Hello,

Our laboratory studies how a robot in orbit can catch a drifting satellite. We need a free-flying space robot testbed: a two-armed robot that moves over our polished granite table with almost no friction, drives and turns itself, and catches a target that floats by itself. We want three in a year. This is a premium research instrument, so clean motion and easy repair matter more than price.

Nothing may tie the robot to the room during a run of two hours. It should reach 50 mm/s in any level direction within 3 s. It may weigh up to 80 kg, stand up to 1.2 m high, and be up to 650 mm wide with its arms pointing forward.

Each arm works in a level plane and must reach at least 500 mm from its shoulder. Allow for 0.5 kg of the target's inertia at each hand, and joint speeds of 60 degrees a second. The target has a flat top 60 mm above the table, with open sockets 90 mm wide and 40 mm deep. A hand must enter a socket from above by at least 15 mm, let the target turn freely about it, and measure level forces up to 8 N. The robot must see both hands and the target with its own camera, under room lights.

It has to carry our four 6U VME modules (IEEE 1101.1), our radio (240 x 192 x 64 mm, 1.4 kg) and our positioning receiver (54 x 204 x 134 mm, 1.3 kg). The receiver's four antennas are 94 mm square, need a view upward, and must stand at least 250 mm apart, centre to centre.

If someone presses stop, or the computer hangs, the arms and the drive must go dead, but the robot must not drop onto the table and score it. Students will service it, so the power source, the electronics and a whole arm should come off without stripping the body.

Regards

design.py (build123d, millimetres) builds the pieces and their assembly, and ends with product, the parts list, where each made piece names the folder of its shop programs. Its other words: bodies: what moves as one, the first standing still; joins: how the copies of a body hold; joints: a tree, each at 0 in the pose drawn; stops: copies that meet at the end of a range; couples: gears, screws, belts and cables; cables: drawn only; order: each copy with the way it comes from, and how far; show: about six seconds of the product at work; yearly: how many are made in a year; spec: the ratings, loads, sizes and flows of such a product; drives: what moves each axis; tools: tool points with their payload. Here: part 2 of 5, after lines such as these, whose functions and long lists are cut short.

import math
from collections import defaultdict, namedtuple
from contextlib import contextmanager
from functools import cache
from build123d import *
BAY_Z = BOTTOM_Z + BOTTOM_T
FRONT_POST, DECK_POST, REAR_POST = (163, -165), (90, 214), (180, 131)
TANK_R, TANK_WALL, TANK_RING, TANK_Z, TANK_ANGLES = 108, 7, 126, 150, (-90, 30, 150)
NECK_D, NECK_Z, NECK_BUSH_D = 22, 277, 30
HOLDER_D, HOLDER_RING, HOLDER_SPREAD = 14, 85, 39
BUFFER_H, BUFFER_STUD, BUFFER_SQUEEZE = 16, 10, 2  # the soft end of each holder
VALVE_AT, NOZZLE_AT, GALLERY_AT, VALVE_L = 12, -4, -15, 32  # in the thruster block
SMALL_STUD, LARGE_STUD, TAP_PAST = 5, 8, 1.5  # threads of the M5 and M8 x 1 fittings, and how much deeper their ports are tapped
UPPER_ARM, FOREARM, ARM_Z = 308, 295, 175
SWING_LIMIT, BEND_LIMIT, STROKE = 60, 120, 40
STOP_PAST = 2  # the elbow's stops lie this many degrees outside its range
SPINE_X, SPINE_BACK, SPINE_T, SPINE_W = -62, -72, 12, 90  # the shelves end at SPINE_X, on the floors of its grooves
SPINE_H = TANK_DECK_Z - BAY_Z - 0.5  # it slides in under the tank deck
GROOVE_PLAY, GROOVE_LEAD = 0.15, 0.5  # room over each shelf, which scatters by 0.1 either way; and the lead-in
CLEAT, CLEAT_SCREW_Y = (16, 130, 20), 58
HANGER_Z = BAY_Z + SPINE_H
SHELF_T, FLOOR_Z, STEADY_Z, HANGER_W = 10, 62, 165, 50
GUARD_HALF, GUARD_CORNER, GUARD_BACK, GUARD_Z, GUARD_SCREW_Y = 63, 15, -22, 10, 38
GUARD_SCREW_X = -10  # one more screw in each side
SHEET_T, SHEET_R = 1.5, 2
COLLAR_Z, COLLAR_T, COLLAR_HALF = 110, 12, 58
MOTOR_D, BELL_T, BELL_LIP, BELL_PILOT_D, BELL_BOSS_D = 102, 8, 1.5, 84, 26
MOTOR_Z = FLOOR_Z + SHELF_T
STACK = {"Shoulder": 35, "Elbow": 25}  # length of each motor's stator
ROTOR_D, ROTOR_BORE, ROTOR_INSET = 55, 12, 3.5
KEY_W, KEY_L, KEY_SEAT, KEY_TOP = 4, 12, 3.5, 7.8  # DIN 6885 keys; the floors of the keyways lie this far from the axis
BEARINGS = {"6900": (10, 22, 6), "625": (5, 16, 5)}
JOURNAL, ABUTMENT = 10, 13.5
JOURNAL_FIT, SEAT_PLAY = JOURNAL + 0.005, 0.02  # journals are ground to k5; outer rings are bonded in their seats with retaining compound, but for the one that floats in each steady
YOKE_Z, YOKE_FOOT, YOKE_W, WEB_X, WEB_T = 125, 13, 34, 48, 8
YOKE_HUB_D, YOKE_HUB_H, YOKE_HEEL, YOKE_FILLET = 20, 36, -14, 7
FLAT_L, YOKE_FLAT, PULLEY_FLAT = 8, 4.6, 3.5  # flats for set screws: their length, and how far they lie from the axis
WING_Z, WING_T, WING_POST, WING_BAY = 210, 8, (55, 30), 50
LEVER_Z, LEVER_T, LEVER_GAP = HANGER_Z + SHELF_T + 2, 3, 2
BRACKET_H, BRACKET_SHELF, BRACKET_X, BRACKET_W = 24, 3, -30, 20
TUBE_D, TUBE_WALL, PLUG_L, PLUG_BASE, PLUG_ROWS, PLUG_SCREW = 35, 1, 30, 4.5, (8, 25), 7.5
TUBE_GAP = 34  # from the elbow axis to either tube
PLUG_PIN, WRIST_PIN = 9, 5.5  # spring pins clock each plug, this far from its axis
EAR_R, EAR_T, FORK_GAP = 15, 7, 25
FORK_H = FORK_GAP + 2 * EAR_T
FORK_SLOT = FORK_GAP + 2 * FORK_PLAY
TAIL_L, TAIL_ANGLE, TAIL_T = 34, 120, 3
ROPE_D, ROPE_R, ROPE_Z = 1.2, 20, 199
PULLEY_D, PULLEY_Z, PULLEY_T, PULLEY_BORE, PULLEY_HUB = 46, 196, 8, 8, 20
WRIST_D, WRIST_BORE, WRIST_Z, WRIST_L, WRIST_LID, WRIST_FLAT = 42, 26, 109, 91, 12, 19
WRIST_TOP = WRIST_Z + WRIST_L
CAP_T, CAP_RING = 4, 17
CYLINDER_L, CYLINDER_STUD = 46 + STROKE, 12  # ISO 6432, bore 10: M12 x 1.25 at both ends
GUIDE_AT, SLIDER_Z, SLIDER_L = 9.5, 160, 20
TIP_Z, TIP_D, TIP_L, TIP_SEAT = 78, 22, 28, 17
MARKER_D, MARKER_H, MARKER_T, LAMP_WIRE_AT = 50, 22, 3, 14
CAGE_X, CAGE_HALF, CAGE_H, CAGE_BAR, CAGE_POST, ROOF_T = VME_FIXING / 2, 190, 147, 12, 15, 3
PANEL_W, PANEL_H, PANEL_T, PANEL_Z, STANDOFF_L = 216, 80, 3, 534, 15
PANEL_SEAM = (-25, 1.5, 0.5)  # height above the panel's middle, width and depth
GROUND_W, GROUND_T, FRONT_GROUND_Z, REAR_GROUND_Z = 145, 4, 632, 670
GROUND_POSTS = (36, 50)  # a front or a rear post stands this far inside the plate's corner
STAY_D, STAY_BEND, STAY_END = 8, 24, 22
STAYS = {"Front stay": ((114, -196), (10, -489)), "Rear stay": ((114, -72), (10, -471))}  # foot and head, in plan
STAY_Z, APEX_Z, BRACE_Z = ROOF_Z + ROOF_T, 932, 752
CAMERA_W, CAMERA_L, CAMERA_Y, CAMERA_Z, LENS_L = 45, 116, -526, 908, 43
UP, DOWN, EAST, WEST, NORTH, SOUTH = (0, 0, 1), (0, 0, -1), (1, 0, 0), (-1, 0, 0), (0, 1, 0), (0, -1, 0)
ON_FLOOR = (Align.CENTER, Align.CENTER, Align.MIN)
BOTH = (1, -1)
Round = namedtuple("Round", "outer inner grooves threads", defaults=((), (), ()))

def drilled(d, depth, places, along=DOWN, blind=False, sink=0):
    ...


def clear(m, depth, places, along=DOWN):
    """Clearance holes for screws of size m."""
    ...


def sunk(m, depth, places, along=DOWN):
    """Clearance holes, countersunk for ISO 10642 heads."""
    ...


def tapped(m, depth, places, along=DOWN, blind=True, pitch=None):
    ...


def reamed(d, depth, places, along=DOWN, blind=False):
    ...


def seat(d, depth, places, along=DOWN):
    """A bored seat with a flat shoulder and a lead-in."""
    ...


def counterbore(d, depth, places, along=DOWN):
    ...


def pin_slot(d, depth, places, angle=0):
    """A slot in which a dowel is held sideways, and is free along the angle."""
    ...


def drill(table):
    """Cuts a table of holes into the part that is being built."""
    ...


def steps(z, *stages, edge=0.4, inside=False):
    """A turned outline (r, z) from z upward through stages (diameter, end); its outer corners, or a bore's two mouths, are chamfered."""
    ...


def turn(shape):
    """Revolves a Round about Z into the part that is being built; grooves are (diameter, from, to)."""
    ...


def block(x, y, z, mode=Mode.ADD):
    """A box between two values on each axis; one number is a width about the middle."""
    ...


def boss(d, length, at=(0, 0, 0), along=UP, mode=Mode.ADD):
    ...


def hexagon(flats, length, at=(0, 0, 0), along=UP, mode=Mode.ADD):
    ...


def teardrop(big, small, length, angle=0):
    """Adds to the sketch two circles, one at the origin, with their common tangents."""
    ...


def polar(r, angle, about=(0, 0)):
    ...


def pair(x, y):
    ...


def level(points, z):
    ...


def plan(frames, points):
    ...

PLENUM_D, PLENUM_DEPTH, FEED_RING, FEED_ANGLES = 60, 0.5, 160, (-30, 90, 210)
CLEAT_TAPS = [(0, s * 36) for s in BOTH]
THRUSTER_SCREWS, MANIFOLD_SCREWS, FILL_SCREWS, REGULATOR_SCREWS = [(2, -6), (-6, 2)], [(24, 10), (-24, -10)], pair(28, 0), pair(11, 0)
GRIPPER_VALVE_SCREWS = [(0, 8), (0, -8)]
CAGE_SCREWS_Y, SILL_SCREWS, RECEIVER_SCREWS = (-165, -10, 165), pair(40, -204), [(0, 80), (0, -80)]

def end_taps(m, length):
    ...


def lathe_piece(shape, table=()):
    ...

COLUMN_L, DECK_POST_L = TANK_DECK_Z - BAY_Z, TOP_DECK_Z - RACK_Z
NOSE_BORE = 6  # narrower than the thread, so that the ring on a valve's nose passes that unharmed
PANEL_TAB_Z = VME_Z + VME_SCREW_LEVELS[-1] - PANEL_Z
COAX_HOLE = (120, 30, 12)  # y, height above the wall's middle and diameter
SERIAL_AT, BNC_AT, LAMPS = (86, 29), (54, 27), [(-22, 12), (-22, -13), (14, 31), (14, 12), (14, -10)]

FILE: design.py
SERIAL_SCREWS = pair(12.5, 0)
COMPUTER_PANEL_HOLES = [clear(2.5, PANEL_T, level(pair(CAGE_X, PANEL_TAB_Z), PANEL_T)), drilled(10.1, PANEL_T, level(pair(*BNC_AT), PANEL_T)), drilled(3.1, PANEL_T, level(LAMPS, PANEL_T)),
                        tapped(3, PANEL_T, level(plan([Pos(*at) for at in pair(*SERIAL_AT)], SERIAL_SCREWS), PANEL_T), blind=False)]


def make_computer_panel():
    with BuildPart() as panel:
        with BuildSketch():
            Rectangle(PANEL_W, PANEL_H)
            with Locations((0, PANEL_TAB_Z)):
                RectangleRounded(2 * CAGE_X + 9, 16, 2)
            with Locations(*pair(*SERIAL_AT)):  # 9-way D sockets
                RectangleRounded(19.4, 10.4, 2, mode=Mode.SUBTRACT)
        extrude(amount=PANEL_T)
        rise, width, depth = PANEL_SEAM
        block(PANEL_W, (rise - width / 2, rise + width / 2), (PANEL_T - depth, PANEL_T), Mode.SUBTRACT)
        drill(COMPUTER_PANEL_HOLES)
    return panel.part


SILL_W, SILL_H, SILL_T, SILL_RIB, SILL_RIBS, SILL_NOTCHES, SILL_BACK = 230, 40, 16, 10, ((6, 18), (25, 38)), (-70, 0, 70), -196
SILL_HOLES = [tapped(4, 10, [(x, 0, SILL_BACK - y) for x, y in SILL_SCREWS], NORTH)]


def make_sill():
    """The bar under the computer's panel, with two rows of four grips."""
    with BuildPart() as sill:
        block(SILL_W, (0, SILL_H), (0, SILL_T))
        for rib in SILL_RIBS:
            block(SILL_W, rib, (SILL_T, SILL_T + SILL_RIB))
        with Locations(*[(x, SILL_H / 2, SILL_T) for x in SILL_NOTCHES]):
            Box(12, SILL_H, SILL_RIB, align=ON_FLOOR, mode=Mode.SUBTRACT)
        drill(SILL_HOLES)
    return sill.part


# ================================================================ Antennas and camera boom
ANTENNA_SCREWS = [(38, -38), (-38, 38)]
GROUND_CORNER = GROUND_W / 2 - 7
GROUND_PLATE_HOLES = [
    sunk(5, GROUND_T, [(a - GROUND_W / 2, a - GROUND_W / 2, GROUND_T) for a in GROUND_POSTS]),
    tapped(3, GROUND_T, level(ANTENNA_SCREWS + [(-GROUND_CORNER, -GROUND_CORNER)], GROUND_T), blind=False), drilled(14, GROUND_T, [(0, 0, GROUND_T)])]
FRONT_GROUND = (FRONT_POST[0] + GROUND_W / 2 - GROUND_POSTS[0], FRONT_POST[1] + GROUND_W / 2 - GROUND_POSTS[0])
REAR_GROUND = (REAR_POST[0] + GROUND_W / 2 - GROUND_POSTS[1], REAR_POST[1] + GROUND_W / 2 - GROUND_POSTS[1])
CROSSBAR_HALF, CROSSBAR = FRONT_GROUND[0] - GROUND_CORNER, (14, 4)
CROSSBAR_HOLES = [clear(3, CROSSBAR[1], level(pair(CROSSBAR_HALF, 0), CROSSBAR[1]))]


def make_ground_plate():
    """Its holes are symmetric about one diagonal, so that one plate serves at all four corners."""
    with BuildPart() as plate:
        with BuildSketch():
            RectangleRounded(GROUND_W, GROUND_W, 3)
        extrude(amount=GROUND_T)
        drill(GROUND_PLATE_HOLES)
    return plate.part


def make_crossbar():
    with BuildPart() as bar:
        Box(2 * CROSSBAR_HALF + 16, *CROSSBAR, align=ON_FLOOR)
        drill(CROSSBAR_HOLES)
    return bar.part


def stay_corners(name):
    """The centre line of a stay in its own XZ plane: up from the roof, aslant, and up into the camera bracket."""
    run, rise = math.dist(*STAYS[name]), APEX_Z - STAY_Z
    return [(0, 0, 0), (0, 0, STAY_END), (run, 0, rise - STAY_END), (run, 0, rise)]


FRONT_STAY_HOLES, REAR_STAY_HOLES = ([tapped(4, 8, stay_corners(name)[:1], UP), tapped(4, 8, stay_corners(name)[-1:])] for name in STAYS)


def stay(name, table):
    with BuildPart() as rod:
        with BuildLine():
            FilletPolyline(*stay_corners(name), radius=STAY_BEND)
        with BuildSketch():
            Circle(STAY_D / 2)
        sweep()
        drill(table)
    return rod.part


def make_front_stay():
    return stay("Front stay", FRONT_STAY_HOLES)


def make_rear_stay():
    return stay("Rear stay", REAR_STAY_HOLES)


STAY_LOW, STAY_HIGH = Vector(*STAYS["Front stay"][0], STAY_Z + STAY_END), Vector(*STAYS["Front stay"][1], APEX_Z - STAY_END)
STAY_WAY = (STAY_HIGH - STAY_LOW).normalized()
BRACE_ON = STAY_LOW + STAY_WAY * ((BRACE_Z - STAY_LOW.Z) / STAY_WAY.Z)
BRACE = Plane((0, BRACE_ON.Y, BRACE_ON.Z), x_dir=EAST, z_dir=(0, -STAY_WAY.Z, STAY_WAY.Y)).location  # z points forward and down
SADDLES = [Pos(s * BRACE_ON.X, 0) * Rot(Z=-s * math.degrees(math.asin(STAY_WAY.X))) for s in BOTH]
BRACE_SIZE, SADDLE_SIZE, SADDLE_SCREWS = (170, 20, 6), (26, 10, 11), pair(8.5, 0)
BRACE_HOLES = [tapped(3, BRACE_SIZE[2], level(plan(SADDLES, SADDLE_SCREWS), BRACE_SIZE[2]), blind=False)]
SADDLE_HOLES = [clear(3, SADDLE_SIZE[2], level(SADDLE_SCREWS, 0), UP)]


def make_brace():
    with BuildPart() as bar:
        Box(*BRACE_SIZE, align=ON_FLOOR)
        drill(BRACE_HOLES)
    return bar.part


def make_saddle():
    """Its groove is 0.5 shallower than the stay, which it draws against the brace."""
    with BuildPart() as saddle:
        Box(*SADDLE_SIZE, align=ON_FLOOR)
        block(STAY_D + 0.1, SADDLE_SIZE[1], (SADDLE_SIZE[2] - STAY_D + 0.5, SADDLE_SIZE[2]), Mode.SUBTRACT)
        drill(SADDLE_HOLES)
    return saddle.part


CAMERA_BACK, CAMERA_FOOT_Z, APEX_T, APEX_W, APEX_L, APEX_H = CAMERA_Y + CAMERA_W / 2, 24, 6, 32, 40, 36
CAMERA_BRACKET_HOLES = [clear(4, APEX_T, [(x, y - CAMERA_BACK, APEX_T) for _, head in STAYS.values() for x, y in pair(*head)]), drilled(6.8, APEX_T, [(0, APEX_T, CAMERA_FOOT_Z)], SOUTH)]


def make_camera_bracket():
    """The upright leg takes the camera's 1/4-20 foot."""
    with BuildPart() as bracket:
        with BuildSketch(Plane.YZ) as angle:
            Polygon((0, 0), (APEX_L, 0), (APEX_L, APEX_T), (APEX_T, APEX_T), (APEX_T, APEX_H), (0, APEX_H), align=None)
        extrude(amount=APEX_W / 2, both=True)
        drill(CAMERA_BRACKET_HOLES)
    return bracket.part


FILTER_D, FILTER_THREAD = 36, 40.5  # the lens's M40.5 x 0.5 filter thread
FILTER_DISC = Round(steps(-9, (88, 0), (FILTER_THREAD, 4), edge=0.5), steps(-9, (FILTER_D + 0.4, -5), (FILTER_D - 4, 4), inside=True), threads=[(FILTER_THREAD, 0.5, 4, 1)])


def make_filter_disc():
    """Shades the lens and holds its infrared filter."""
    return lathe_piece(FILTER_DISC)


# ================================================================ Shoulder frame: X points outward along the body's diagonal
SPINE_MID, GROOVE_FLOOR = SPINE_BACK + SPINE_T / 2, SPINE_X - SPINE_BACK
SHELF_SCREW_Y, HANGER_SCREWS, HANGER_PINS = 30, *([(SPINE_MID, s * y) for s in BOTH] for y in (8, 18))
SHELVES = ((FLOOR_Z, SHELF_T), (COLLAR_Z, COLLAR_T), (STEADY_Z, SHELF_T))
SHELF_LEVELS = [z + thick / 2 - BAY_Z for z, thick in SHELVES]
SPINE_BAR, SPINE_WINDOWS = 12, ((103, 28), (SPINE_H - 46, 68))  # the bar over the upper window; middle and height of each window
SPINE_HOLES = [
    clear(5, GROOVE_FLOOR, [(s * SHELF_SCREW_Y, z, 0) for z in SHELF_LEVELS for s in BOTH], UP),
    reamed(4, GROOVE_FLOOR, [(0, z, GROOVE_FLOOR) for z in SHELF_LEVELS[::2]]),
    clear(5, SPINE_T, [(s * CLEAT_SCREW_Y, z, SPINE_T) for z in (CLEAT[2] / 2, COLUMN_L - CLEAT[2] / 2) for s in BOTH]),
    tapped(5, SPINE_BAR, [(y, SPINE_H, SPINE_T / 2) for _, y in HANGER_SCREWS], SOUTH, blind=False),
    reamed(4, 8, [(y, SPINE_H, SPINE_T / 2) for _, y in HANGER_PINS], SOUTH, blind=True)]
CLEAT_HOLES = [
    tapped(5, 12, level(CLEAT_TAPS, 0), UP), tapped(5, CLEAT[0], [(CLEAT[0] / 2, s * CLEAT_SCREW_Y, CLEAT[2] / 2) for s in BOTH], WEST, blind=False),
    drilled(9, CLEAT[2], [(0, s * math.dist(*THRUSTER_SCREWS) / 2, 0) for s in BOTH], UP)]  # round the screws of a thruster block


def grooved_spine():
    with BuildPart() as spine:
        with BuildSketch() as outline:
            Rectangle(CLEAT[1], SPINE_H, align=(Align.CENTER, Align.MIN))
            fillet(outline.vertices(), 3)
            with Locations(*pair(SPINE_W, SPINE_H / 2)):
                RectangleRounded(SPINE_W, SPINE_H - 34, 5, mode=Mode.SUBTRACT)
            for middle, height in SPINE_WINDOWS:
                with Locations((0, middle)):
                    RectangleRounded(SPINE_W - 30, height, 8, mode=Mode.SUBTRACT)
        extrude(amount=SPINE_T)
        for z, thick in SHELVES:
            block(CLEAT[1], (z - BAY_Z, z - BAY_Z + thick + GROOVE_PLAY), (GROOVE_FLOOR, SPINE_T), Mode.SUBTRACT)
        drill(SPINE_HOLES)
    return spine.part


GROOVE_LIPS = [(z - BAY_Z + (thick + GROOVE_PLAY) * (s < 0), s) for z, thick in SHELVES for s in BOTH]  # each wall, and the way to its groove


def make_spine():
    """Each shelf lies on the lower wall of a groove and is screwed square against its floor; dowels keep the shelves' bearings in line.
    Four screws, reached from the front beside the motors, hold its ears to the cleats; with them out, the whole shoulder comes off forward."""
    with BuildPart() as spine:
        add(grooved_spine())
        front = spine.edges().filter_by(Axis.X).group_by(Axis.Z)[-1]
        chamfer([edge for edge in front for y, _ in GROOVE_LIPS if abs(edge.center().Y - y) < 0.01], GROOVE_LEAD)
    return spine.part


def make_cleat():
    """One on the bottom deck and one under the tank deck, behind each spine."""
    with BuildPart() as cleat:
        Box(*CLEAT, align=ON_FLOOR)
        drill(CLEAT_HOLES)
    return cleat.part


def shelf_taps(thick):
    return tapped(5, 11.5, [(SPINE_X, s * SHELF_SCREW_Y, thick / 2) for s in BOTH], EAST)


SHELF_PIN = reamed(4, 8.5, [(SPINE_X, 0, SHELF_T / 2)], EAST, blind=True)
BELL_SCREWS, MOTOR_TIES = [polar(19, a) for a in (60, 180, 300)], [polar(46, a) for a in (45, 135, 225, 315)]
COLLAR_POSTS = {s: [(47, s * 47), (-26, -s * 52)] for s in BOTH}
FLOOR_HALF = GUARD_HALF - SHEET_T
FLOOR_PLATE_HOLES = [
    seat(BELL_BOSS_D, SHELF_T, [(0, 0, SHELF_T)]), sunk(4, SHELF_T, level(BELL_SCREWS, 0), UP),
    tapped(4, SHELF_T, level(COLLAR_POSTS[1] + COLLAR_POSTS[-1], SHELF_T), blind=False), shelf_taps(SHELF_T),
    tapped(3, 9, [(FLOOR_HALF, s * GUARD_SCREW_Y, SHELF_T / 2) for s in BOTH], WEST),
    *[tapped(3, 9, [(GUARD_SCREW_X, s * FLOOR_HALF, SHELF_T / 2)], (0, -s, 0)) for s in BOTH], SHELF_PIN]


def make_floor_plate():
    with BuildPart() as plate:
        with BuildSketch() as outline:
            Polygon((SPINE_X, -FLOOR_HALF), (FLOOR_HALF, -FLOOR_HALF), (FLOOR_HALF, FLOOR_HALF), (SPINE_X, FLOOR_HALF), align=None)
            chamfer(outline.vertices(), GUARD_CORNER)
        extrude(amount=SHELF_T)
        drill(FLOOR_PLATE_HOLES)
    return plate.part


GUARD_H = MOTOR_Z - GUARD_Z
GUARD_LINE = [(x, s * y) for s in (-1, 1) for x, y in ((GUARD_BACK, GUARD_HALF), (GUARD_HALF - GUARD_CORNER, GUARD_HALF), (GUARD_HALF, GUARD_HALF - GUARD_CORNER))[::-s]]
GUARD_HOLES = [clear(3, SHEET_T, [(GUARD_HALF, s * GUARD_SCREW_Y, GUARD_H - SHELF_T / 2) for s in BOTH], WEST),
               *[clear(3, SHEET_T, [(GUARD_SCREW_X, s * GUARD_HALF, GUARD_H - SHELF_T / 2)], (0, -s, 0)) for s in BOTH]]


def make_guard():
    """The skirt under a shoulder: it takes knocks before the flotation plate does."""
    with BuildPart() as guard:
        with BuildSketch() as wall:
            Polygon((SPINE_X, -GUARD_HALF), *GUARD_LINE[1:-1], (SPINE_X, GUARD_HALF), align=None)
            fillet(wall.vertices().filter_by_position(Axis.X, 0, GUARD_HALF + 1), SHEET_R + SHEET_T)
            offset(amount=-SHEET_T, mode=Mode.SUBTRACT)
        extrude(amount=GUARD_H)
        block((SPINE_X, GUARD_BACK), 2 * GUARD_HALF, (0, GUARD_H), Mode.SUBTRACT)
        drill(GUARD_HOLES)
    return guard.part


COLLAR_HOLES = [sunk(4, COLLAR_T, level(COLLAR_POSTS[1] + COLLAR_POSTS[-1], COLLAR_T)), shelf_taps(COLLAR_T)]


def make_collar():
    with BuildPart() as collar:
        with BuildSketch() as outline:
            Polygon((SPINE_X, -COLLAR_HALF), (COLLAR_HALF, -COLLAR_HALF), (COLLAR_HALF, COLLAR_HALF), (SPINE_X, COLLAR_HALF), align=None)
            fillet(outline.vertices(), 20)
            Circle(MOTOR_D / 2 + 0.5, mode=Mode.SUBTRACT)
        extrude(amount=COLLAR_T)
        drill(COLLAR_HOLES)
    return collar.part


(SEAT_6900, WIDTH_6900), (SEAT_625, WIDTH_625) = ((outside + SEAT_PLAY, width) for _, outside, width in BEARINGS.values())
STEADY_HALF, BUMPER_Y = 50, 44
WAVE_WASHER, WAVE_FREE, WAVE_GAP = (17, 21.6, 0.3), 2.8, 1.6  # bore, outside and strip; its free and its fitted height
STEADY_HOLES = [drilled(18, SHELF_T, [(0, 0, 0)], UP), seat(SEAT_6900, WIDTH_6900 + WAVE_GAP, [(0, 0, 0)], UP), shelf_taps(SHELF_T), SHELF_PIN]


def make_steady():
    """Reaches into the yoke and holds the shoulder shaft's upper bearing; its front edges carry the rubber stops.
    The outer ring slides in its greased seat under a wave washer, which preloads both bearings with 28 to 58 N over 0.42 of scatter either way."""
    with BuildPart() as plate:
        with BuildSketch() as outline:
            Polygon((SPINE_X, -38), (-20, -STEADY_HALF), (0, -STEADY_HALF), (0, STEADY_HALF), (-20, STEADY_HALF), (SPINE_X, 38), align=None)
            Circle(16)
            fillet(outline.vertices().filter_by_position(Axis.Y, -17, 17).filter_by_position(Axis.X, -1, 1), 7)
        extrude(amount=SHELF_T)
        drill(STEADY_HOLES)
    return plate.part


BRACKET_SCREWS = [(BRACKET_X, s * 5.5) for s in BOTH]
HEAD_SUNK = 5.5
HANGER_HOLES = [
    seat(BELL_BOSS_D, 3, [(0, 0, 0)], UP), sunk(4, SHELF_T, level(BELL_SCREWS, SHELF_T)), clear(5, SHELF_T, level(HANGER_SCREWS, SHELF_T)), counterbore(9, HEAD_SUNK, level(HANGER_SCREWS, SHELF_T)),
    reamed(4, SHELF_T, level(HANGER_PINS[:1], SHELF_T)), pin_slot(4, SHELF_T, level(HANGER_PINS[1:], SHELF_T), 90), tapped(3, SHELF_T, level(BRACKET_SCREWS, SHELF_T), blind=False)]


def make_hanger():
    """Dowelled on top of the spine, in a notch of the tank deck; it carries the elbow motor and the shoulder's sensor."""
    with BuildPart() as plate:
        with BuildSketch():
            Circle(HANGER_W / 2)
            Rectangle(-SPINE_BACK - 0.3, HANGER_W, align=(Align.MAX, Align.CENTER))
        extrude(amount=SHELF_T)
        chamfer(plate.edges().filter_by(Axis.Z).group_by(Axis.X)[0], 2)
        drill(HANGER_HOLES)
    return plate.part


# ================================================================ Torque motors: z = 0 is the outer face of a bell
BELL_TOP = BELL_T + BELL_LIP
BEARING_BELL = Round(steps(-2, (BELL_BOSS_D - 0.03, 0), (MOTOR_D, BELL_T), (BELL_PILOT_D - 0.04, BELL_TOP)), steps(-2, (18, BELL_TOP - WIDTH_6900), (SEAT_6900, BELL_TOP), inside=True))
BEARING_BELL_HOLES = [tapped(4, BELL_TOP, level(BELL_SCREWS, 0), UP, blind=False), tapped(4, BELL_T, level(MOTOR_TIES, 0), UP, blind=False)]
OPEN_BELL = Round(steps(0, (MOTOR_D, BELL_T), (BELL_PILOT_D - 0.04, BELL_TOP)), steps(0, (16, 4), (BELL_PILOT_D - 8, BELL_TOP), inside=True))
OPEN_BELL_HOLES = [sunk(4, BELL_T, level(MOTOR_TIES, 0), UP)]
NOSE_BELL, NOSE_BELL_HOLES = Round(OPEN_BELL.outer, steps(0, (18, BELL_TOP - WIDTH_6900), (SEAT_6900, BELL_TOP), inside=True)), OPEN_BELL_HOLES


def make_bearing_bell():
    return lathe_piece(BEARING_BELL, BEARING_BELL_HOLES)


def make_open_bell():
    return lathe_piece(OPEN_BELL, OPEN_BELL_HOLES)


def make_nose_bell():
    """Holds the elbow motor's second bearing, centred by the stator, so that no bending of the arm reaches that shaft."""
    return lathe_piece(NOSE_BELL, NOSE_BELL_HOLES)


ROTOR_FIT, END_FLOAT = ROTOR_BORE - 0.03, 0.4  # rotors are keyed and bonded; the elbow motor's shaft stands on its nose bearing, beside the brushes, and has its end float at the top
LOW_JOURNAL = MOTOR_Z + BELL_TOP - WIDTH_6900  # foot of the shoulder shaft
SHOULDER_SHAFT_L, YOKE_SCREW_Z, SLEEVE_Z = STEADY_Z + WIDTH_6900 - 0.5 - LOW_JOURNAL, 26, YOKE_Z + YOKE_HUB_H
SHOULDER_ROTOR_Z = MOTOR_Z + BELL_T + ROTOR_INSET
SHOULDER_SHAFT = Round(steps(0, (JOURNAL_FIT, WIDTH_6900), (ABUTMENT, SHOULDER_ROTOR_Z - LOW_JOURNAL), (ROTOR_FIT, YOKE_Z - LOW_JOURNAL), (JOURNAL_FIT, SHOULDER_SHAFT_L), edge=0.3))
SHOULDER_SHAFT_HOLES = [tapped(5, 11, [(0, 0, SHOULDER_SHAFT_L)])]
SHAFT_SLEEVE = Round(steps(0, (ABUTMENT, STEADY_Z - SLEEVE_Z), edge=0.2), steps(0, (JOURNAL + 0.2, STEADY_Z - SLEEVE_Z), edge=0.3, inside=True))
HUB_Z = 185  # foot of the elbow motor's shaft and of its pulley
HIGH_JOURNAL, NOSE_Z = HANGER_Z - BELL_TOP, HANGER_Z - 2 * BELL_T - STACK["Elbow"]
ROTOR_LIFT = 0.1  # keeps the rotor off the brush ring on the narrowest bearing
ELBOW_ROTOR_Z = NOSE_Z + BELL_T + ROTOR_INSET + ROTOR_LIFT
ELBOW_STAGES = ((PULLEY_BORE - 0.02, PULLEY_Z + PULLEY_T), (JOURNAL - 0.7, NOSE_Z + 2), (JOURNAL_FIT, NOSE_Z + BELL_TOP), (ABUTMENT, ELBOW_ROTOR_Z), (ROTOR_FIT, HIGH_JOURNAL - END_FLOAT), (JOURNAL_FIT, HIGH_JOURNAL + WIDTH_6900))
ELBOW_SHAFT = Round(steps(0, *[(d, z - HUB_Z) for d, z in ELBOW_STAGES], edge=0.2))
HUB_SCREW_Z = 6
ROTOR_SEATS = {"Shoulder": SHOULDER_ROTOR_Z - LOW_JOURNAL, "Elbow": ELBOW_ROTOR_Z - HUB_Z}
KEY_Z = {motor: z + STACK[motor] / 2 - ROTOR_INSET for motor, z in ROTOR_SEATS.items()}
FLATS = {"Shoulder": (YOKE_FLAT, YOKE_Z + YOKE_SCREW_Z - LOW_JOURNAL), "Elbow": (PULLEY_FLAT, HUB_SCREW_Z)}


def motor_shaft(motor, shape, table=()):
    """With a keyway for the rotor, and in line with it a flat for the hub's set screw."""
    with BuildPart() as shaft:
        turn(shape)
        for (floor, z), length in (((KEY_SEAT, KEY_Z[motor]), KEY_L), (FLATS[motor], FLAT_L)):
            with BuildSketch(Plane((floor, 0, z), x_dir=UP, z_dir=EAST)):
                SlotOverall(length, KEY_W)
            extrude(amount=KEY_W, mode=Mode.SUBTRACT)
        drill(table)
    return shaft.part


def make_shoulder_shaft():
    """Of quenched and tempered bar: it carries the whole overhung arm."""
    return motor_shaft("Shoulder", SHOULDER_SHAFT, SHOULDER_SHAFT_HOLES)


def make_shaft_sleeve():
    return lathe_piece(SHAFT_SLEEVE)


def make_elbow_shaft():
    return motor_shaft("Elbow", ELBOW_SHAFT)


# ================================================================ Upper arm
WEB_SCREWS, YOKE_H = [(WEB_X - WEB_T / 2, s * 9) for s in BOTH], WING_Z - YOKE_Z
HOSE_BORE = 8


def plug_pins(places, along):
    """Blind holes for the two spring pins that clock a tube's plug."""
    return drilled(3, 4, places, along, blind=True)


YOKE_HOLES = [
    reamed(JOURNAL, YOKE_HUB_H, [(0, 0, 0)], UP), tapped(4, YOKE_HUB_D / 2 - YOKE_FLAT + 0.4, [(0, -YOKE_HUB_D / 2, YOKE_SCREW_Z)], NORTH, blind=False),
    tapped(4, WEB_T, [(WEB_X, s * PLUG_SCREW, ARM_Z - YOKE_Z) for s in BOTH], WEST, blind=False), drilled(HOSE_BORE, WEB_T, [(WEB_X, 0, ARM_Z - YOKE_Z)], WEST),
    tapped(4, 10, level(WEB_SCREWS, YOKE_H)), plug_pins([(WEB_X, 0, ARM_Z - YOKE_Z + s * PLUG_PIN) for s in BOTH], WEST)]


def make_yoke():
    """Its long hub takes the arm's tilting moment: a plunger that stalls at full reach presses the bore's ends with 135 MPa."""
    with BuildPart() as yoke:
        with BuildSketch(Plane.XZ) as side:
            Polygon((YOKE_HEEL, 0), (WEB_X, 0), (WEB_X, YOKE_H), (WEB_X - WEB_T, YOKE_H), (WEB_X - WEB_T, YOKE_FOOT), (YOKE_HEEL, YOKE_FOOT), align=None)
            fillet(side.vertices().sort_by_distance((WEB_X - WEB_T, YOKE_FOOT, 0))[0], YOKE_FILLET)
            fillet(side.vertices().sort_by_distance((WEB_X, 0, 0))[0], 8)
        extrude(amount=YOKE_W / 2, both=True)
        boss(YOKE_HUB_D, YOKE_HUB_H)
        drill(YOKE_HOLES)
    return yoke.part


def wing_holes(s):
    return [sunk(4, WING_T, level(WEB_SCREWS, WING_T)), clear(4, WING_T, [(WING_POST[0], s * WING_POST[1], 0)], UP)]


LEFT_WING_HOLES, RIGHT_WING_HOLES = wing_holes(1), wing_holes(-1)
WING_OUTLINE = [(-17, 12), (-10, -52), (4, -62), (52, -16), (64, 24), (58, 40)]


def make_left_wing():
    """Carries the lever post; the elbow motor's pulley goes down through its bay."""
    with BuildPart() as wing:
        with BuildSketch() as outline:
            Polygon(*WING_OUTLINE, align=None)
            Circle(WING_BAY / 2, mode=Mode.SUBTRACT)
            fillet(outline.vertices(), 5)
        extrude(amount=WING_T)
        drill(LEFT_WING_HOLES)
    return wing.part


def make_right_wing():
    with BuildPart() as wing:
        add(mirror(make_left_wing(), Plane.XZ, mode=Mode.PRIVATE))
    return wing.part


WING_POST_L, LEVER_L = LEVER_Z - LEVER_GAP - WING_Z - WING_T, math.hypot(*WING_POST)
LEVER_POST, LEVER_POST_HOLES = Round(steps(0, (8, WING_POST_L))), [reamed(4, 10.5, [(0, 0, WING_POST_L)], blind=True), end_taps(4, WING_POST_L)[1]]
SENSOR_SHAFT, LEVER_HUB_H = 4, 11
SENSOR_LEVER_HOLES = [reamed(SENSOR_SHAFT, LEVER_HUB_H, [(0, 0, LEVER_HUB_H)]), pin_slot(4, LEVER_T, [(LEVER_L, 0, LEVER_T)]), tapped(3, 4.7, [(0, 6, 7)], SOUTH, blind=False)]


def make_lever_post():
    return lathe_piece(LEVER_POST, LEVER_POST_HOLES)


def make_sensor_lever():
    """Reaches over the elbow motor, and turns the shoulder's sensor with the upper arm. Its slot rides on the post's dowel, so that the yoke can bend without loading the sensor."""
    with BuildPart() as lever:
        with BuildSketch():
            with Locations((LEVER_L / 2, 0)):
                SlotCenterToCenter(LEVER_L, 14)
        extrude(amount=LEVER_T)
        boss(12, LEVER_HUB_H)
        drill(SENSOR_LEVER_HOLES)
    return lever.part


SENSOR_BRACKET_HOLES = [sunk(3, BRACKET_H, level(BRACKET_SCREWS, BRACKET_H)), drilled(10.5, BRACKET_SHELF, [(0, 0, BRACKET_H)])]


def make_sensor_bracket():
    """The same at shoulder and elbow; the sensor is centred and zeroed in its wide hole before the nut is drawn."""
    with BuildPart() as bracket:
        with BuildSketch(Plane.XY.offset(BRACKET_H)):
            Circle(BRACKET_W / 2)
            Rectangle(4 - BRACKET_X, BRACKET_W, align=(Align.MAX, Align.CENTER))
        extrude(amount=-BRACKET_SHELF)
        block((BRACKET_X - 4, BRACKET_X + 4), BRACKET_W, (0, BRACKET_H))
        drill(SENSOR_BRACKET_HOLES)
    return bracket.part


def tube_screws(z, d):
    """Four radial places at 45 degrees, each with its way inward."""
    return [((*polar(d / 2, a), z), (*polar(-1, a), 0)) for a in (45, 135, 225, 315)]


PLUG_D = TUBE_D - 2 * TUBE_WALL - 0.2
EXIT_D, HOSE_EXIT = 12, 17  # the hoses' holes through tube and plug, and how far they lie from the tubes' ends
TUBE_PLUG = Round(steps(0, (PLUG_D, PLUG_L), edge=0.8), steps(0, (HOSE_BORE - 0.5, PLUG_BASE), (25, PLUG_L), inside=True))
TUBE_PLUG_HOLES = [clear(4, PLUG_BASE, level(pair(PLUG_SCREW, 0), PLUG_BASE)), *[tapped(3, 4.5, [at], way, blind=False) for z in PLUG_ROWS for at, way in tube_screws(z, PLUG_D)],
                   drilled(EXIT_D, 6, [(0, -PLUG_D / 2, HOSE_EXIT)], NORTH), drilled(3, PLUG_BASE, [(0, s * PLUG_PIN, 0) for s in BOTH], UP)]
UPPER_TUBE_L, FOREARM_TUBE_L = UPPER_ARM - WEB_X - TUBE_GAP, FOREARM - TUBE_GAP - WRIST_FLAT
WRIST_PLUG = Round(TUBE_PLUG.outer, steps(0, (4, PLUG_BASE), (25, PLUG_L), inside=True))
WRIST_PLUG_HOLES = [TUBE_PLUG_HOLES[0], drilled(EXIT_D, 6, [(PLUG_D / 2, 0, HOSE_EXIT)], WEST), drilled(3, 4.5, [(-PLUG_D / 2, 0, HOSE_EXIT)], EAST), drilled(3, PLUG_BASE, [(0, s * WRIST_PIN, 0) for s in BOTH], UP)]


def tube_holes(levels):
    """Close holes; the arm is set level on a surface plate before their screws are drawn."""
    return [drilled(3.2, 2, [at], way) for z in levels for at, way in tube_screws(z, TUBE_D)]


def hose_exit(z, s):
    return drilled(EXIT_D, 4, [(0, s * TUBE_D / 2, z)], (0, -s, 0))

UPPER_TUBE_HOLES = tube_holes([*PLUG_ROWS, *(UPPER_TUBE_L - z for z in PLUG_ROWS)]) + [hose_exit(UPPER_TUBE_L - HOSE_EXIT, -1)]
FOREARM_PIN = drilled(3, 2, [(0, -TUBE_D / 2, FOREARM_TUBE_L - HOSE_EXIT)], NORTH)
FOREARM_TUBE_HOLES = tube_holes(PLUG_ROWS) + [FOREARM_PIN, hose_exit(HOSE_EXIT, -1), hose_exit(FOREARM_TUBE_L - HOSE_EXIT, 1)]


def make_tube_plug():
    """At the shoulder and on both sides of the elbow."""
    return lathe_piece(TUBE_PLUG, TUBE_PLUG_HOLES)


def make_wrist_plug():
    """Bonded into the forearm, and clocked there by a spring pin from below; a long key reaches its screws through the tube."""
    return lathe_piece(WRIST_PLUG, WRIST_PLUG_HOLES)


def link_tube(length, table):
    with BuildPart() as tube:
        with BuildSketch():
            Circle(TUBE_D / 2)
            Circle(TUBE_D / 2 - TUBE_WALL, mode=Mode.SUBTRACT)
        extrude(amount=length)
        drill(table)
    return tube.part


def make_upper_tube():
    return link_tube(UPPER_TUBE_L, UPPER_TUBE_HOLES)


def make_forearm_tube():
    return link_tube(FOREARM_TUBE_L, FOREARM_TUBE_HOLES)


# ================================================================ Elbow: z = 0 is the middle of the tubes
FORK_HOLES = [
    drilled(18, FORK_H, [(0, 0, FORK_H / 2)]), seat(SEAT_6900, FORK_H - EAR_T + WIDTH_6900, [(0, 0, FORK_H / 2)]),
    tapped(4, WEB_T, [(-TUBE_GAP, s * PLUG_SCREW, 0) for s in BOTH], EAST, blind=False), tapped(3, 7, level(BRACKET_SCREWS, -FORK_H / 2), UP),
    plug_pins([(-TUBE_GAP, 0, s * PLUG_PIN) for s in BOTH], EAST)]


def make_fork():
    with BuildPart() as fork:
        with BuildSketch(Plane.XY.offset(-FORK_H / 2)):
            Circle(EAR_R)
            Rectangle(TUBE_GAP, 2 * EAR_R, align=(Align.MAX, Align.CENTER))
        extrude(amount=FORK_H)
        block((WEB_T - TUBE_GAP, EAR_R), 2 * EAR_R, FORK_SLOT, Mode.SUBTRACT)
        drill(FORK_HOLES)
    return fork.part


KNUCKLE_H, KNUCKLE_R, KNUCKLE_TAIL_T, INNER_RING = FORK_GAP - 1, 12, 7, 12.5
LEFT_KNUCKLE_HOLES, RIGHT_KNUCKLE_HOLES = (
    [reamed(JOURNAL, FORK_GAP, [(0, 0, FORK_GAP / 2)]), tapped(4, KNUCKLE_TAIL_T, [(*polar(TAIL_L, s * TAIL_ANGLE), KNUCKLE_H / 2)], blind=False), tapped(4, 9, [(TUBE_GAP, y, 0) for y in (PLUG_SCREW, -PLUG_SCREW)], WEST),
     plug_pins([(TUBE_GAP, 0, z) for z in (PLUG_PIN, -PLUG_PIN)], WEST)]
    for s in BOTH)

HEEL = plan([Rot(Z=-STOP_PAST)], [(-32, EAR_R + 5), (-32, EAR_R), (-20, EAR_R), (-11.2, -4.2)])
TAIL_CORNER = polar(TAIL_L + 9, TAIL_ANGLE - 4)
TOE = plan([Rot(Z=BEND_LIMIT + STOP_PAST)], [(-21, -EAR_R), (-31, -EAR_R)])


def make_left_knuckle():
    """The pulley drives it by its tail. Its heel and its toe meet the flanks of the fork before the tubes can touch."""
    with BuildPart() as knuckle:
        with BuildSketch(Plane.XY.offset(KNUCKLE_H / 2)) as outline:
            Circle(KNUCKLE_R)
            Rectangle(TUBE_GAP, 2 * KNUCKLE_R, align=(Align.MIN, Align.CENTER))
            Polygon((8, 9), TAIL_CORNER, *HEEL, align=None)
            Polygon(*TOE, (TUBE_GAP, -15), (TUBE_GAP, 0), align=None)
            fillet([outline.vertices().sort_by_distance((*at, KNUCKLE_H / 2))[0] for at in ((5, KNUCKLE_R), TAIL_CORNER, HEEL[2], TOE[0])], 5.5)
        extrude(amount=-KNUCKLE_TAIL_T)
        Cylinder(KNUCKLE_R, KNUCKLE_H)
        block((0, TUBE_GAP), 2 * KNUCKLE_R, KNUCKLE_H)
        Cylinder(INNER_RING / 2, FORK_GAP)
        drill(LEFT_KNUCKLE_HOLES)
    return knuckle.part


def make_right_knuckle():
    with BuildPart() as knuckle:
        add(mirror(make_left_knuckle(), Plane.XZ, mode=Mode.PRIVATE))
    return knuckle.part


PIN_HEAD, PIN_NECK, PIN_TOP = -FORK_GAP / 2 - WIDTH_6900, PULLEY_Z + PULLEY_T - ARM_Z - 2, 40
SPIGOT_D, SPIGOT_L = 5, 12  # the pin's slim end, above its nut
ELBOW_PIN = Round(steps(PIN_HEAD - 7.5, (SENSOR_SHAFT, PIN_HEAD - 2), (INNER_RING, PIN_HEAD), (JOURNAL_FIT, PIN_NECK), (8, PIN_TOP), (SPIGOT_D, PIN_TOP + SPIGOT_L), edge=0.4), threads=[(8, 1.25, PIN_TOP, PIN_NECK + 3)])
ROPE_GROOVE = (2 * ROPE_R - ROPE_D, ROPE_Z - PULLEY_Z - 0.7, ROPE_Z - PULLEY_Z + 0.7)
PULLEY_FOOT = ARM_Z + FORK_GAP / 2 + WIDTH_6900 - PULLEY_Z
DRIVE_PULLEY = Round(steps(HUB_Z - PULLEY_Z, (PULLEY_HUB, 0), (PULLEY_D, PULLEY_T)), steps(HUB_Z - PULLEY_Z, (PULLEY_BORE, PULLEY_T), edge=0.3, inside=True), [ROPE_GROOVE])
ELBOW_PULLEY = Round(steps(PULLEY_FOOT, (INNER_RING, 0), (PULLEY_D, PULLEY_T), edge=0.2), steps(PULLEY_FOOT, (JOURNAL, PULLEY_T), edge=0.3, inside=True), [ROPE_GROOVE])
ROPE_DIMPLE, ROPE_CLAMP, TAIL_SCREW_R = drilled(2.5, 6, [(ROPE_R, 0, PULLEY_T)], blind=True), tapped(3, 5.2, [(ROPE_R, 0, PULLEY_T)], blind=False), 13
NIPPLE_D, NIPPLE_L, NIPPLE_FOOT = 4, 7, 15.5
DRIVE_PULLEY_HOLES = [reamed(NIPPLE_D, 9, [(PULLEY_D / 2, 0, ROPE_Z - PULLEY_Z)], WEST, blind=True), tapped(4, 7, [(PULLEY_HUB / 2, 0, HUB_Z + HUB_SCREW_Z - PULLEY_Z)], WEST, blind=False)]
ELBOW_PULLEY_HOLES = [ROPE_DIMPLE, ROPE_CLAMP, tapped(3, PULLEY_T, [(*polar(TAIL_SCREW_R, s * (TAIL_ANGLE - BEND_LIMIT / 2)), PULLEY_T) for s in BOTH], blind=False)]
TAIL_PLATE_HOLES = [drilled(8.3, TAIL_T, [(0, 0, TAIL_T)]), clear(3, TAIL_T, [(TAIL_SCREW_R, 0, TAIL_T)]), clear(4, TAIL_T, [(TAIL_L, 0, TAIL_T)])]


def make_elbow_pin():
    return lathe_piece(ELBOW_PIN)


def make_drive_pulley():
    """A nipple, swaged on the rope in the middle of the wrap, goes into its rim from the side; the taut rope keeps it there."""
    return lathe_piece(DRIVE_PULLEY, DRIVE_PULLEY_HOLES)


def make_elbow_pulley():
    """A set screw pinches the rope against the floor of its hole, in the middle of the wrap."""
    return lathe_piece(ELBOW_PULLEY, ELBOW_PULLEY_HOLES)


def make_tail_plate():
    with BuildPart() as plate:
        with BuildSketch():
            teardrop(17, 6, TAIL_L)
        extrude(amount=TAIL_T)
        drill(TAIL_PLATE_HOLES)
    return plate.part


# ================================================================ Gripper
BARREL_L, CAP_SCREWS = WRIST_L - CAP_T, [polar(CAP_RING, a) for a in (0, 120, 240)]
WRIST = Round(steps(0, (WRIST_D, BARREL_L), edge=0.8), steps(0, (WRIST_BORE, BARREL_L), edge=0.6, inside=True))
WRIST_MID, GAUGE_HOLE = ARM_Z - WRIST_Z, (0, -10)  # the conduit stands where its grips pass both the cylinder's end cap and the wrist's bore
GAUGE_LEAD_D, CONDUIT_D, CONDUIT_WALL, GRIP_L = 1.6, 3, 0.5, 6  # a grip lies this far on the conduit, and as far on the lead
CONDUIT_Z, CONDUIT_TOP = SLIDER_Z - GRIP_L, WRIST_TOP + STROKE + GRIP_L + 3
WRIST_STEP = WRIST_MID - TUBE_D / 2 - 1
WRIST_HOLES = [
    tapped(3, 8, level(CAP_SCREWS, BARREL_L)), tapped(4, 7, [(-WRIST_FLAT, 0, WRIST_MID + s * PLUG_SCREW) for s in BOTH], EAST, blind=False),
    plug_pins([(-WRIST_FLAT, s * WRIST_PIN, WRIST_MID) for s in BOTH], EAST)]
WRIST_CAP = Round(steps(-WRIST_LID, (WRIST_BORE - 0.04, -CAP_T), (WRIST_D, 0)), steps(-WRIST_LID, (10.8, 0), edge=0.6, inside=True))
WRIST_CAP_HOLES = [clear(3, CAP_T, level(CAP_SCREWS, 0)), tapped(12, WRIST_LID, [(0, 0, 0)], blind=False, pitch=1.25), reamed(3, WRIST_LID, [(GUIDE_AT, 0, 0)]), drilled(CONDUIT_D + 0.8, WRIST_LID, [(*GAUGE_HOLE, 0)])]


def make_wrist_cap():
    """Cylinder, guide pin and plunger are built on it in the open, and go into the wrist as one."""
    return lathe_piece(WRIST_CAP, WRIST_CAP_HOLES)


def make_wrist():
    """The barrel under the foam sleeve, with a flat for the forearm."""
    with BuildPart() as wrist:
        turn(WRIST)
        block((-WRIST_D, -WRIST_FLAT), WRIST_D, (WRIST_STEP, WRIST_L), Mode.SUBTRACT)
        drill(WRIST_HOLES)
    return wrist.part


BEAM_Z, BEAM_TOP, BEAM_PIN_Z = TIP_Z + 2, SLIDER_Z + SLIDER_L, SLIDER_Z + 4
BEAM_GUARD_D, BEAM_BORE, BEAM_GUARD_Z, BEAM_GAP = 14, 12, 112, 0.5
NECK_SIZE, NECK_FILLET, GAUGE_Z, GAUGE_L = (3.5, 14), 1.5, 143, 8  # the flexure's diameter and length, and the height of its middle
BEAM_L, BEAM_SHOULDER = BEAM_TOP - BEAM_Z, TIP_Z + TIP_SEAT - BEAM_Z
BEAM_NECK = (NECK_SIZE[0], *(GAUGE_Z - BEAM_Z + s * NECK_SIZE[1] / 2 for s in (-1, 1)))
CROSS_ANGLE, WIRE_SLOT_W, WIRE_SLOT_Z = 45, 3, GAUGE_Z + 3  # the guard's slot is open at the top, and ends at this height
GUARD_TURN = Rot(Z=CROSS_ANGLE - 90)  # the slot lies on the guard's own X, square to the pin
TERMINAL_PAD, TERMINAL_PAD_Z, TERMINAL_PAD_SPAN = (0.2, 8), 134, (-115, 95)  # thickness and height; its foot; from what angle and over how many degrees


def cross_hole(d, foot, angle=CROSS_ANGLE):
    """For the spring pin through slider, guard and beam."""
    return drilled(3, d, [(*polar(d / 2, angle), BEAM_PIN_Z - foot)], (*polar(-1, angle), 0))


SLIDER = Round(steps(0, (WRIST_BORE - 0.1, SLIDER_L), edge=0.8), steps(0, (BEAM_GUARD_D, SLIDER_L), edge=0.3, inside=True))
SLIDER_HOLES = [cross_hole(WRIST_BORE - 0.1, SLIDER_Z), drilled(3.1, SLIDER_L, [(GUIDE_AT, 0, SLIDER_L)]), drilled(CONDUIT_D - 0.1, SLIDER_L, [(*GAUGE_HOLE, SLIDER_L)], sink=CONDUIT_D + 0.6)]
BEAM_GUARD = Round(steps(0, (BEAM_GUARD_D - 0.04, BEAM_TOP - BEAM_GUARD_Z), edge=0.3), steps(0, (BEAM_BORE, BEAM_TOP - BEAM_GUARD_Z), edge=0, inside=True))
BEAM_GUARD_HOLES = [cross_hole(BEAM_GUARD_D, BEAM_GUARD_Z, 90)]
FORCE_BEAM = Round(steps(0, (5, BEAM_SHOULDER), (8, BEAM_GUARD_Z - BEAM_Z - 1), (BEAM_BORE - 2 * BEAM_GAP, BEAM_NECK[2] + 1), (BEAM_BORE - 0.03, BEAM_L), edge=0.3), threads=[(5, 0.8, 0, 6.2)])
FORCE_BEAM_HOLES = [tapped(4, 9.5, [(0, 0, BEAM_L)]), cross_hole(BEAM_BORE, BEAM_Z)]
TIP_RING, TIP_RING_Z = (19, 2.5), 5
TIP = Round(steps(0, (TIP_D, TIP_L), edge=1), steps(0, (SEAT_625, TIP_SEAT), (13, TIP_L), inside=True), [(TIP_RING[0], TIP_RING_Z - 1.4, TIP_RING_Z + 1.4)])
MARKER_DISC = Round(steps(0, (16, MARKER_H - MARKER_T), (MARKER_D, MARKER_H)))
MARKER_DISC_HOLES = [tapped(12, CYLINDER_STUD + 2, [(0, 0, 0)], UP, pitch=1.25), drilled(4.2, 5, [(0, 0, MARKER_H)]), drilled(4, MARKER_T, [(-LAMP_WIRE_AT, 0, MARKER_H)])]


def make_slider():
    """Guides the force beam in the wrist. Cross-pinned to the beam, it runs on the guide pin, which keeps the gauges' axes square to the arm."""
    return lathe_piece(SLIDER, SLIDER_HOLES)


def make_beam_guard():
    """Covers the gauges. The beam meets its mouth at 9 N on the tip, with the neck at under a third of its yield stress.
    It goes on from the tip's end, and its slot passes the gauges' fine wires, which are then soldered to a pad on its outside."""
    top = BEAM_TOP - BEAM_GUARD_Z
    with BuildPart() as guard:
        turn(BEAM_GUARD)
        with BuildSketch(Plane((0, 0, top), x_dir=UP, z_dir=EAST)):
            SlotCenterToCenter(2 * (BEAM_TOP - WIRE_SLOT_Z), WIRE_SLOT_W)
        extrude(amount=BEAM_GUARD_D, mode=Mode.SUBTRACT)
        drill(BEAM_GUARD_HOLES)
    return guard.part


def make_conduit():
    """Pressed into the slider, it carries the gauges' lead through the cap without touching that. A grip at each end holds the lead's jacket,
    so that the loop above pulls on the slider and never on the pad or the beam."""
    with BuildPart() as tube:
        with BuildSketch():
            Circle(CONDUIT_D / 2)
            Circle(CONDUIT_D / 2 - CONDUIT_WALL, mode=Mode.SUBTRACT)
        extrude(amount=CONDUIT_TOP - CONDUIT_Z)
    return tube.part


def make_force_beam():
    """Its neck bends under the two level forces at the tip, by 200 microstrain a newton."""
    d, low, high = BEAM_NECK
    with BuildPart() as beam:
        turn(FORCE_BEAM)
        with BuildSketch(Plane.XZ):
            with Locations((d / 2, low)):
                RectangleRounded(BEAM_BORE, high - low, NECK_FILLET, align=(Align.MIN, Align.MIN))
        revolve(axis=Axis.Z, mode=Mode.SUBTRACT)
        drill(FORCE_BEAM_HOLES)
    return beam.part


def make_tip():
    return lathe_piece(TIP)


def make_marker_disc():
    return lathe_piece(MARKER_DISC, MARKER_DISC_HOLES)


# ================================================================ Standard parts
HEADS = {"ISO4762": {2.5: (4.5, 2.5), 3: (5.5, 3), 4: (7, 4), 5: (8.5, 5), 6.35: (9.5, 6.35)}, "ISO7380": {3: (5.7, 1.65), 4: (7.6, 2.2)}}
SCREW_NAMES = {"ISO4762": "Cap screw", "ISO7380": "Button screw", "ISO10642": "Countersunk screw", "ISO4026": "Set screw"}


@cache
def make_screw(standard, m, length):
    r, tip = m / 2, 0.12 * m
    if standard == "ISO10642":
        top, head = 0, [(r, -0.62 * m), (1.12 * m, 0)]
    elif standard == "ISO4026":
        top, head = 0, [(r, 0)]
    else:
        d, top = HEADS[standard][m]
        crown = [(d / 2, 0.9 * top), (0.45 * d, top)] if standard == "ISO4762" else [(d / 2, 0.15 * top), (0.44 * d, 0.5 * top), (0.33 * d, 0.83 * top), (0.22 * d, top)]
        head = [(r, 0), (d / 2, 0), *crown]
    with BuildPart() as screw:
        turn(Round([(r - tip, -length), (r, tip - length), *head]))
        hexagon({"ISO4762": 0.8, "ISO4026": 0.5}.get(standard, 0.62) * m, 0.45 * m, (0, 0, top), DOWN, Mode.SUBTRACT)
    return screw.part


@cache
def make_nut(m, flats, height):
    with BuildPart() as nut:
        turn(Round([(flats / 2, 0), (flats / 2 + 0.08 * flats, 0.06 * flats), (flats / 2 + 0.08 * flats, height - 0.06 * flats), (flats / 2, height)], [(m / 2, 0), (m / 2, height)]))
        hexagon(flats, height, mode=Mode.INTERSECT)
    return nut.part


@cache
def make_ring(bore, outside, height, edge=0):
    """Washers, bearing rings, rotors, bushes and discs."""
    return lathe_piece(Round(steps(0, (outside, height), edge=edge), [(bore / 2, 0), (bore / 2, height)]))


def make_bearing(size, ring):
    bore, outside, width = BEARINGS[size]
    split = bore + 0.32 * (outside - bore)
    return make_ring(bore, split, width) if ring == "inner" else make_ring(split + 0.1, outside, width, 0.2)


@cache
def make_dowel(d, length):
    return lathe_piece(Round(steps(0, (d, length), edge=0.3)))


def make_o_ring(bore, cord):
    with BuildPart() as ring:
        Torus((bore + cord) / 2, cord / 2)
    return ring.part


def make_wave_washer():
    bore, outside, strip = WAVE_WASHER
    rise = (WAVE_GAP - strip) / 2 + 0.15
    with BuildPart() as washer:
        for start in range(30, 390, 120):
            for angle in range(start, start + 121, 15):
                with BuildSketch(Plane.XZ.rotated((0, 0, angle))):
                    with Locations(((bore + outside) / 4, rise * math.cos(math.radians(3 * angle)))):
                        Rectangle((outside - bore) / 2, strip)
            loft()
    return washer.part


def make_key():
    with BuildPart() as key:
        with BuildSketch():
            SlotOverall(KEY_L, KEY_W)
        extrude(amount=KEY_W)
    return key.part


def make_bumper():
    return lathe_piece(Round([(4.2, -3), (5, 0)]))


def make_lamp():
    return lathe_piece(Round([(0.8, -4), (0.8, 0), (1.9, 0), (1.9, 1), (1.5, 1), (1.5, 4.2), (0.7, 5.3)]))


def make_toggle():
    with BuildPart() as switch:
        turn(Round([(3, 0), (3, 7), (1.35, 7), (1.65, 15), (0.8, 16.2)]))
        block(13, 8, (-11, 0))
        block(10, 0.8, (-18 + SHEET_T, -11))
    return switch.part


MAIN_SWITCH, CHARGE_SOCKET_L = (18, 30, 26), 18


def make_main_switch():
    with BuildPart() as switch:
        turn(Round([(6, 0), (6, 11), (2.2, 11), (3, 26), (1.5, 28)]))
        block(*MAIN_SWITCH[:2], (-MAIN_SWITCH[2], 0))
    return switch.part


def make_charging_socket():
    with BuildPart() as socket:
        turn(Round(steps(-CHARGE_SOCKET_L, (13, -12), (16, 0), (20, 3), edge=0.3)))
        boss(13, 10, (0, 0, 3), DOWN, Mode.SUBTRACT)
        block((5, 7), 2, (-7, 3))  # key
    return socket.part


# ================================================================ Bought units, to their outside sizes
def make_tank():
    with BuildPart() as tank:
        Sphere(TANK_R)
        boss(NECK_D, NECK_Z - TANK_Z)
        Sphere(TANK_R - TANK_WALL, mode=Mode.SUBTRACT)
        boss(8, NECK_Z - TANK_Z, mode=Mode.SUBTRACT)
    return tank.part


def make_bush(hole, length, bore, flange, thick):
    """Of rubber; a little larger than the hole that it is pushed into."""
    return lathe_piece(Round(steps(-length, (hole + 0.4 * thick, 0), (flange, thick), edge=0), [(bore / 2, -length), (bore / 2, thick)]))


def make_tank_buffer():
    """Its stud points to -z."""
    r = HOLDER_D / 2
    with BuildPart() as buffer:
        with BuildSketch(Plane.XZ):
            with BuildLine():
                Polyline((0, BUFFER_H), (0, -BUFFER_STUD), (2, -BUFFER_STUD), (2.5, 0.5 - BUFFER_STUD), (2.5, 0), (r, 0), (r, BUFFER_H - r))
                CenterArc((0, BUFFER_H - r), r, 0, 90)
            make_face()
        revolve(axis=Axis.Z)
    return buffer.part


def make_grommet():
    return lathe_piece(Round(steps(-2, (COAX_HOLE[2] + 3, 0), (COAX_HOLE[2], SHEET_T), (COAX_HOLE[2] + 3, SHEET_T + 2), edge=0), [(3, -2), (3, SHEET_T + 2)]))


def make_tank_elbow():
    with BuildPart() as elbow:
        block(12, 12, (0, 13))
        boss(8, LARGE_STUD, along=DOWN)
        hexagon(9, 16, (0, 0, 7), EAST)
        boss(3, 15, (0, 0, 7), DOWN, Mode.SUBTRACT)
        boss(3, 16, (0, 0, 7), EAST, Mode.SUBTRACT)
    return elbow.part


def fitting(m, flats, stages, bore=0):
    """A part with a threaded stud to -z, a hexagon, and round stages (diameter, end) above it."""
    stud = {5: SMALL_STUD, 8: LARGE_STUD}[m]
    with BuildPart() as part:
        turn(Round(steps(-stud, (m, 0), *stages, edge=0.3)))
        hexagon(flats, 4)
        if bore:
            boss(bore, stages[-1][1] + stud, (0, 0, -stud), mode=Mode.SUBTRACT)
    return part.part


BARB_L, INLET_L, UNION_L, REDUCER_L = 13, 18, 15, 34
SPUR_Z, SPUR_L, SPLITTER_H = 16, 14, 32  # the side barbs of splitter and needle valves


def make_barb():
    return fitting(5, 8, [(4.6, BARB_L)], 2.5)


def make_gripper_regulator():
    return fitting(5, 12, [(12, REDUCER_L - 9), (4.6, REDUCER_L)], 2.5)


def make_inlet_barb():
    return fitting(8, 11, [(6.6, INLET_L)], 5)


def make_needle_valve():
    with BuildPart() as valve:
        turn(Round(steps(-SMALL_STUD, (5, 0), (10, 21), (4, 28), (8, 33), edge=0.3)))
        hexagon(8, 4, (0, 0, 21))
        boss(3, SPUR_L, (0, 0, SPUR_Z), WEST)
        boss(2, SPUR_L, (0, 0, SPUR_Z), WEST, Mode.SUBTRACT)
        boss(2, SPUR_Z + 1 + SMALL_STUD, (0, 0, -SMALL_STUD), mode=Mode.SUBTRACT)
    return valve.part


def make_splitter():
    with BuildPart() as splitter:
        add(fitting(5, 12, [(12, 22), (3, SPLITTER_H)]))
        for d, mode in ((3, Mode.ADD), (2, Mode.SUBTRACT)):
            for a in FEED_ANGLES:
                boss(d, SPUR_L, (0, 0, SPUR_Z), (*polar(1, a), 0), mode)
        boss(2.2, SPLITTER_H - SPUR_Z + 2, (0, 0, SPLITTER_H), DOWN, Mode.SUBTRACT)
    return splitter.part


def make_union():
    return fitting(8, 11, [(7, 7), (10, UNION_L)], 3)


def make_small_plug():
    return fitting(5, 8, [(6, 4)])


def make_large_plug():
    return fitting(8, 11, [(8, 4)])


def make_relief_valve():
    return fitting(8, 13, [(12, 26)])


def make_burst_disc():
    return fitting(8, 13, [(11, 14)])


def make_fill_valve():
    return fitting(8, 13, [(9, 16), (13, 22), (8, 30)])


def make_shutoff_valve():
    with BuildPart() as valve:
        add(fitting(8, 14, [(14, 34), (6, 42), (26, 52)]))
        hexagon(10, 24, (0, 0, 22), NORTH)
    return valve.part


NOSE_RING, NOSE_RING_Z, FACE_RING, FACE_GROOVE = (4.5, 1), -17.5, (9, 1.5), 1.15  # squeezed by 25 and 23 %


def make_thruster_valve():
    with BuildPart() as valve:
        turn(Round(steps(NOSE_RING_Z - 2.5, (NOSE_BORE - 0.06, NOSE_RING_Z + 2.5), (5, -LARGE_STUD), (8, 0), (18, VALVE_L - 6), edge=0.3), grooves=[(NOSE_RING[0], NOSE_RING_Z - 0.7, NOSE_RING_Z + 0.7)]))
        keyed_plug(10, 7, 6, (0, 0, VALVE_L - 6))
        add(make_ring(FACE_RING[0] - 0.6, FACE_RING[0] + 3.4, FACE_GROOVE), mode=Mode.SUBTRACT)
    return valve.part


REGULATOR_PORTS, REGULATOR_PORT_Z = pair(9, -32), -16


def make_regulator():
    """Hangs from z = 0, with its gauge to the back and both ports to the front."""
    with BuildPart() as unit:
        turn(Round(steps(-80, (36, -64), (10, -58), (30, -38), (44, 0), edge=1.5)))
        boss(10, 32, (0, 0, -22), NORTH)
        boss(36, 16, (0, 30, -22), NORTH)
        for x, y in REGULATOR_PORTS:
            boss(9, 20, (x, y, REGULATOR_PORT_Z), NORTH)
        drill([tapped(5, 12, level(REGULATOR_SCREWS, 0), blind=False)])
    return unit.part


def make_gripper_valve():
    """Two 3/2 valves on one base, one for each end of a cylinder; without current both ends are vented."""
    with BuildPart() as valve:
        block(15, (-22, 40), (0, 16))
        for x in (-4, 4):
            boss(4, 7, (x, -22, 9), SOUTH)
        boss(4, 7, (0, 40, 9), NORTH)
        drill([clear(3, 16, level(GRIPPER_VALVE_SCREWS, 16))])
    return valve.part
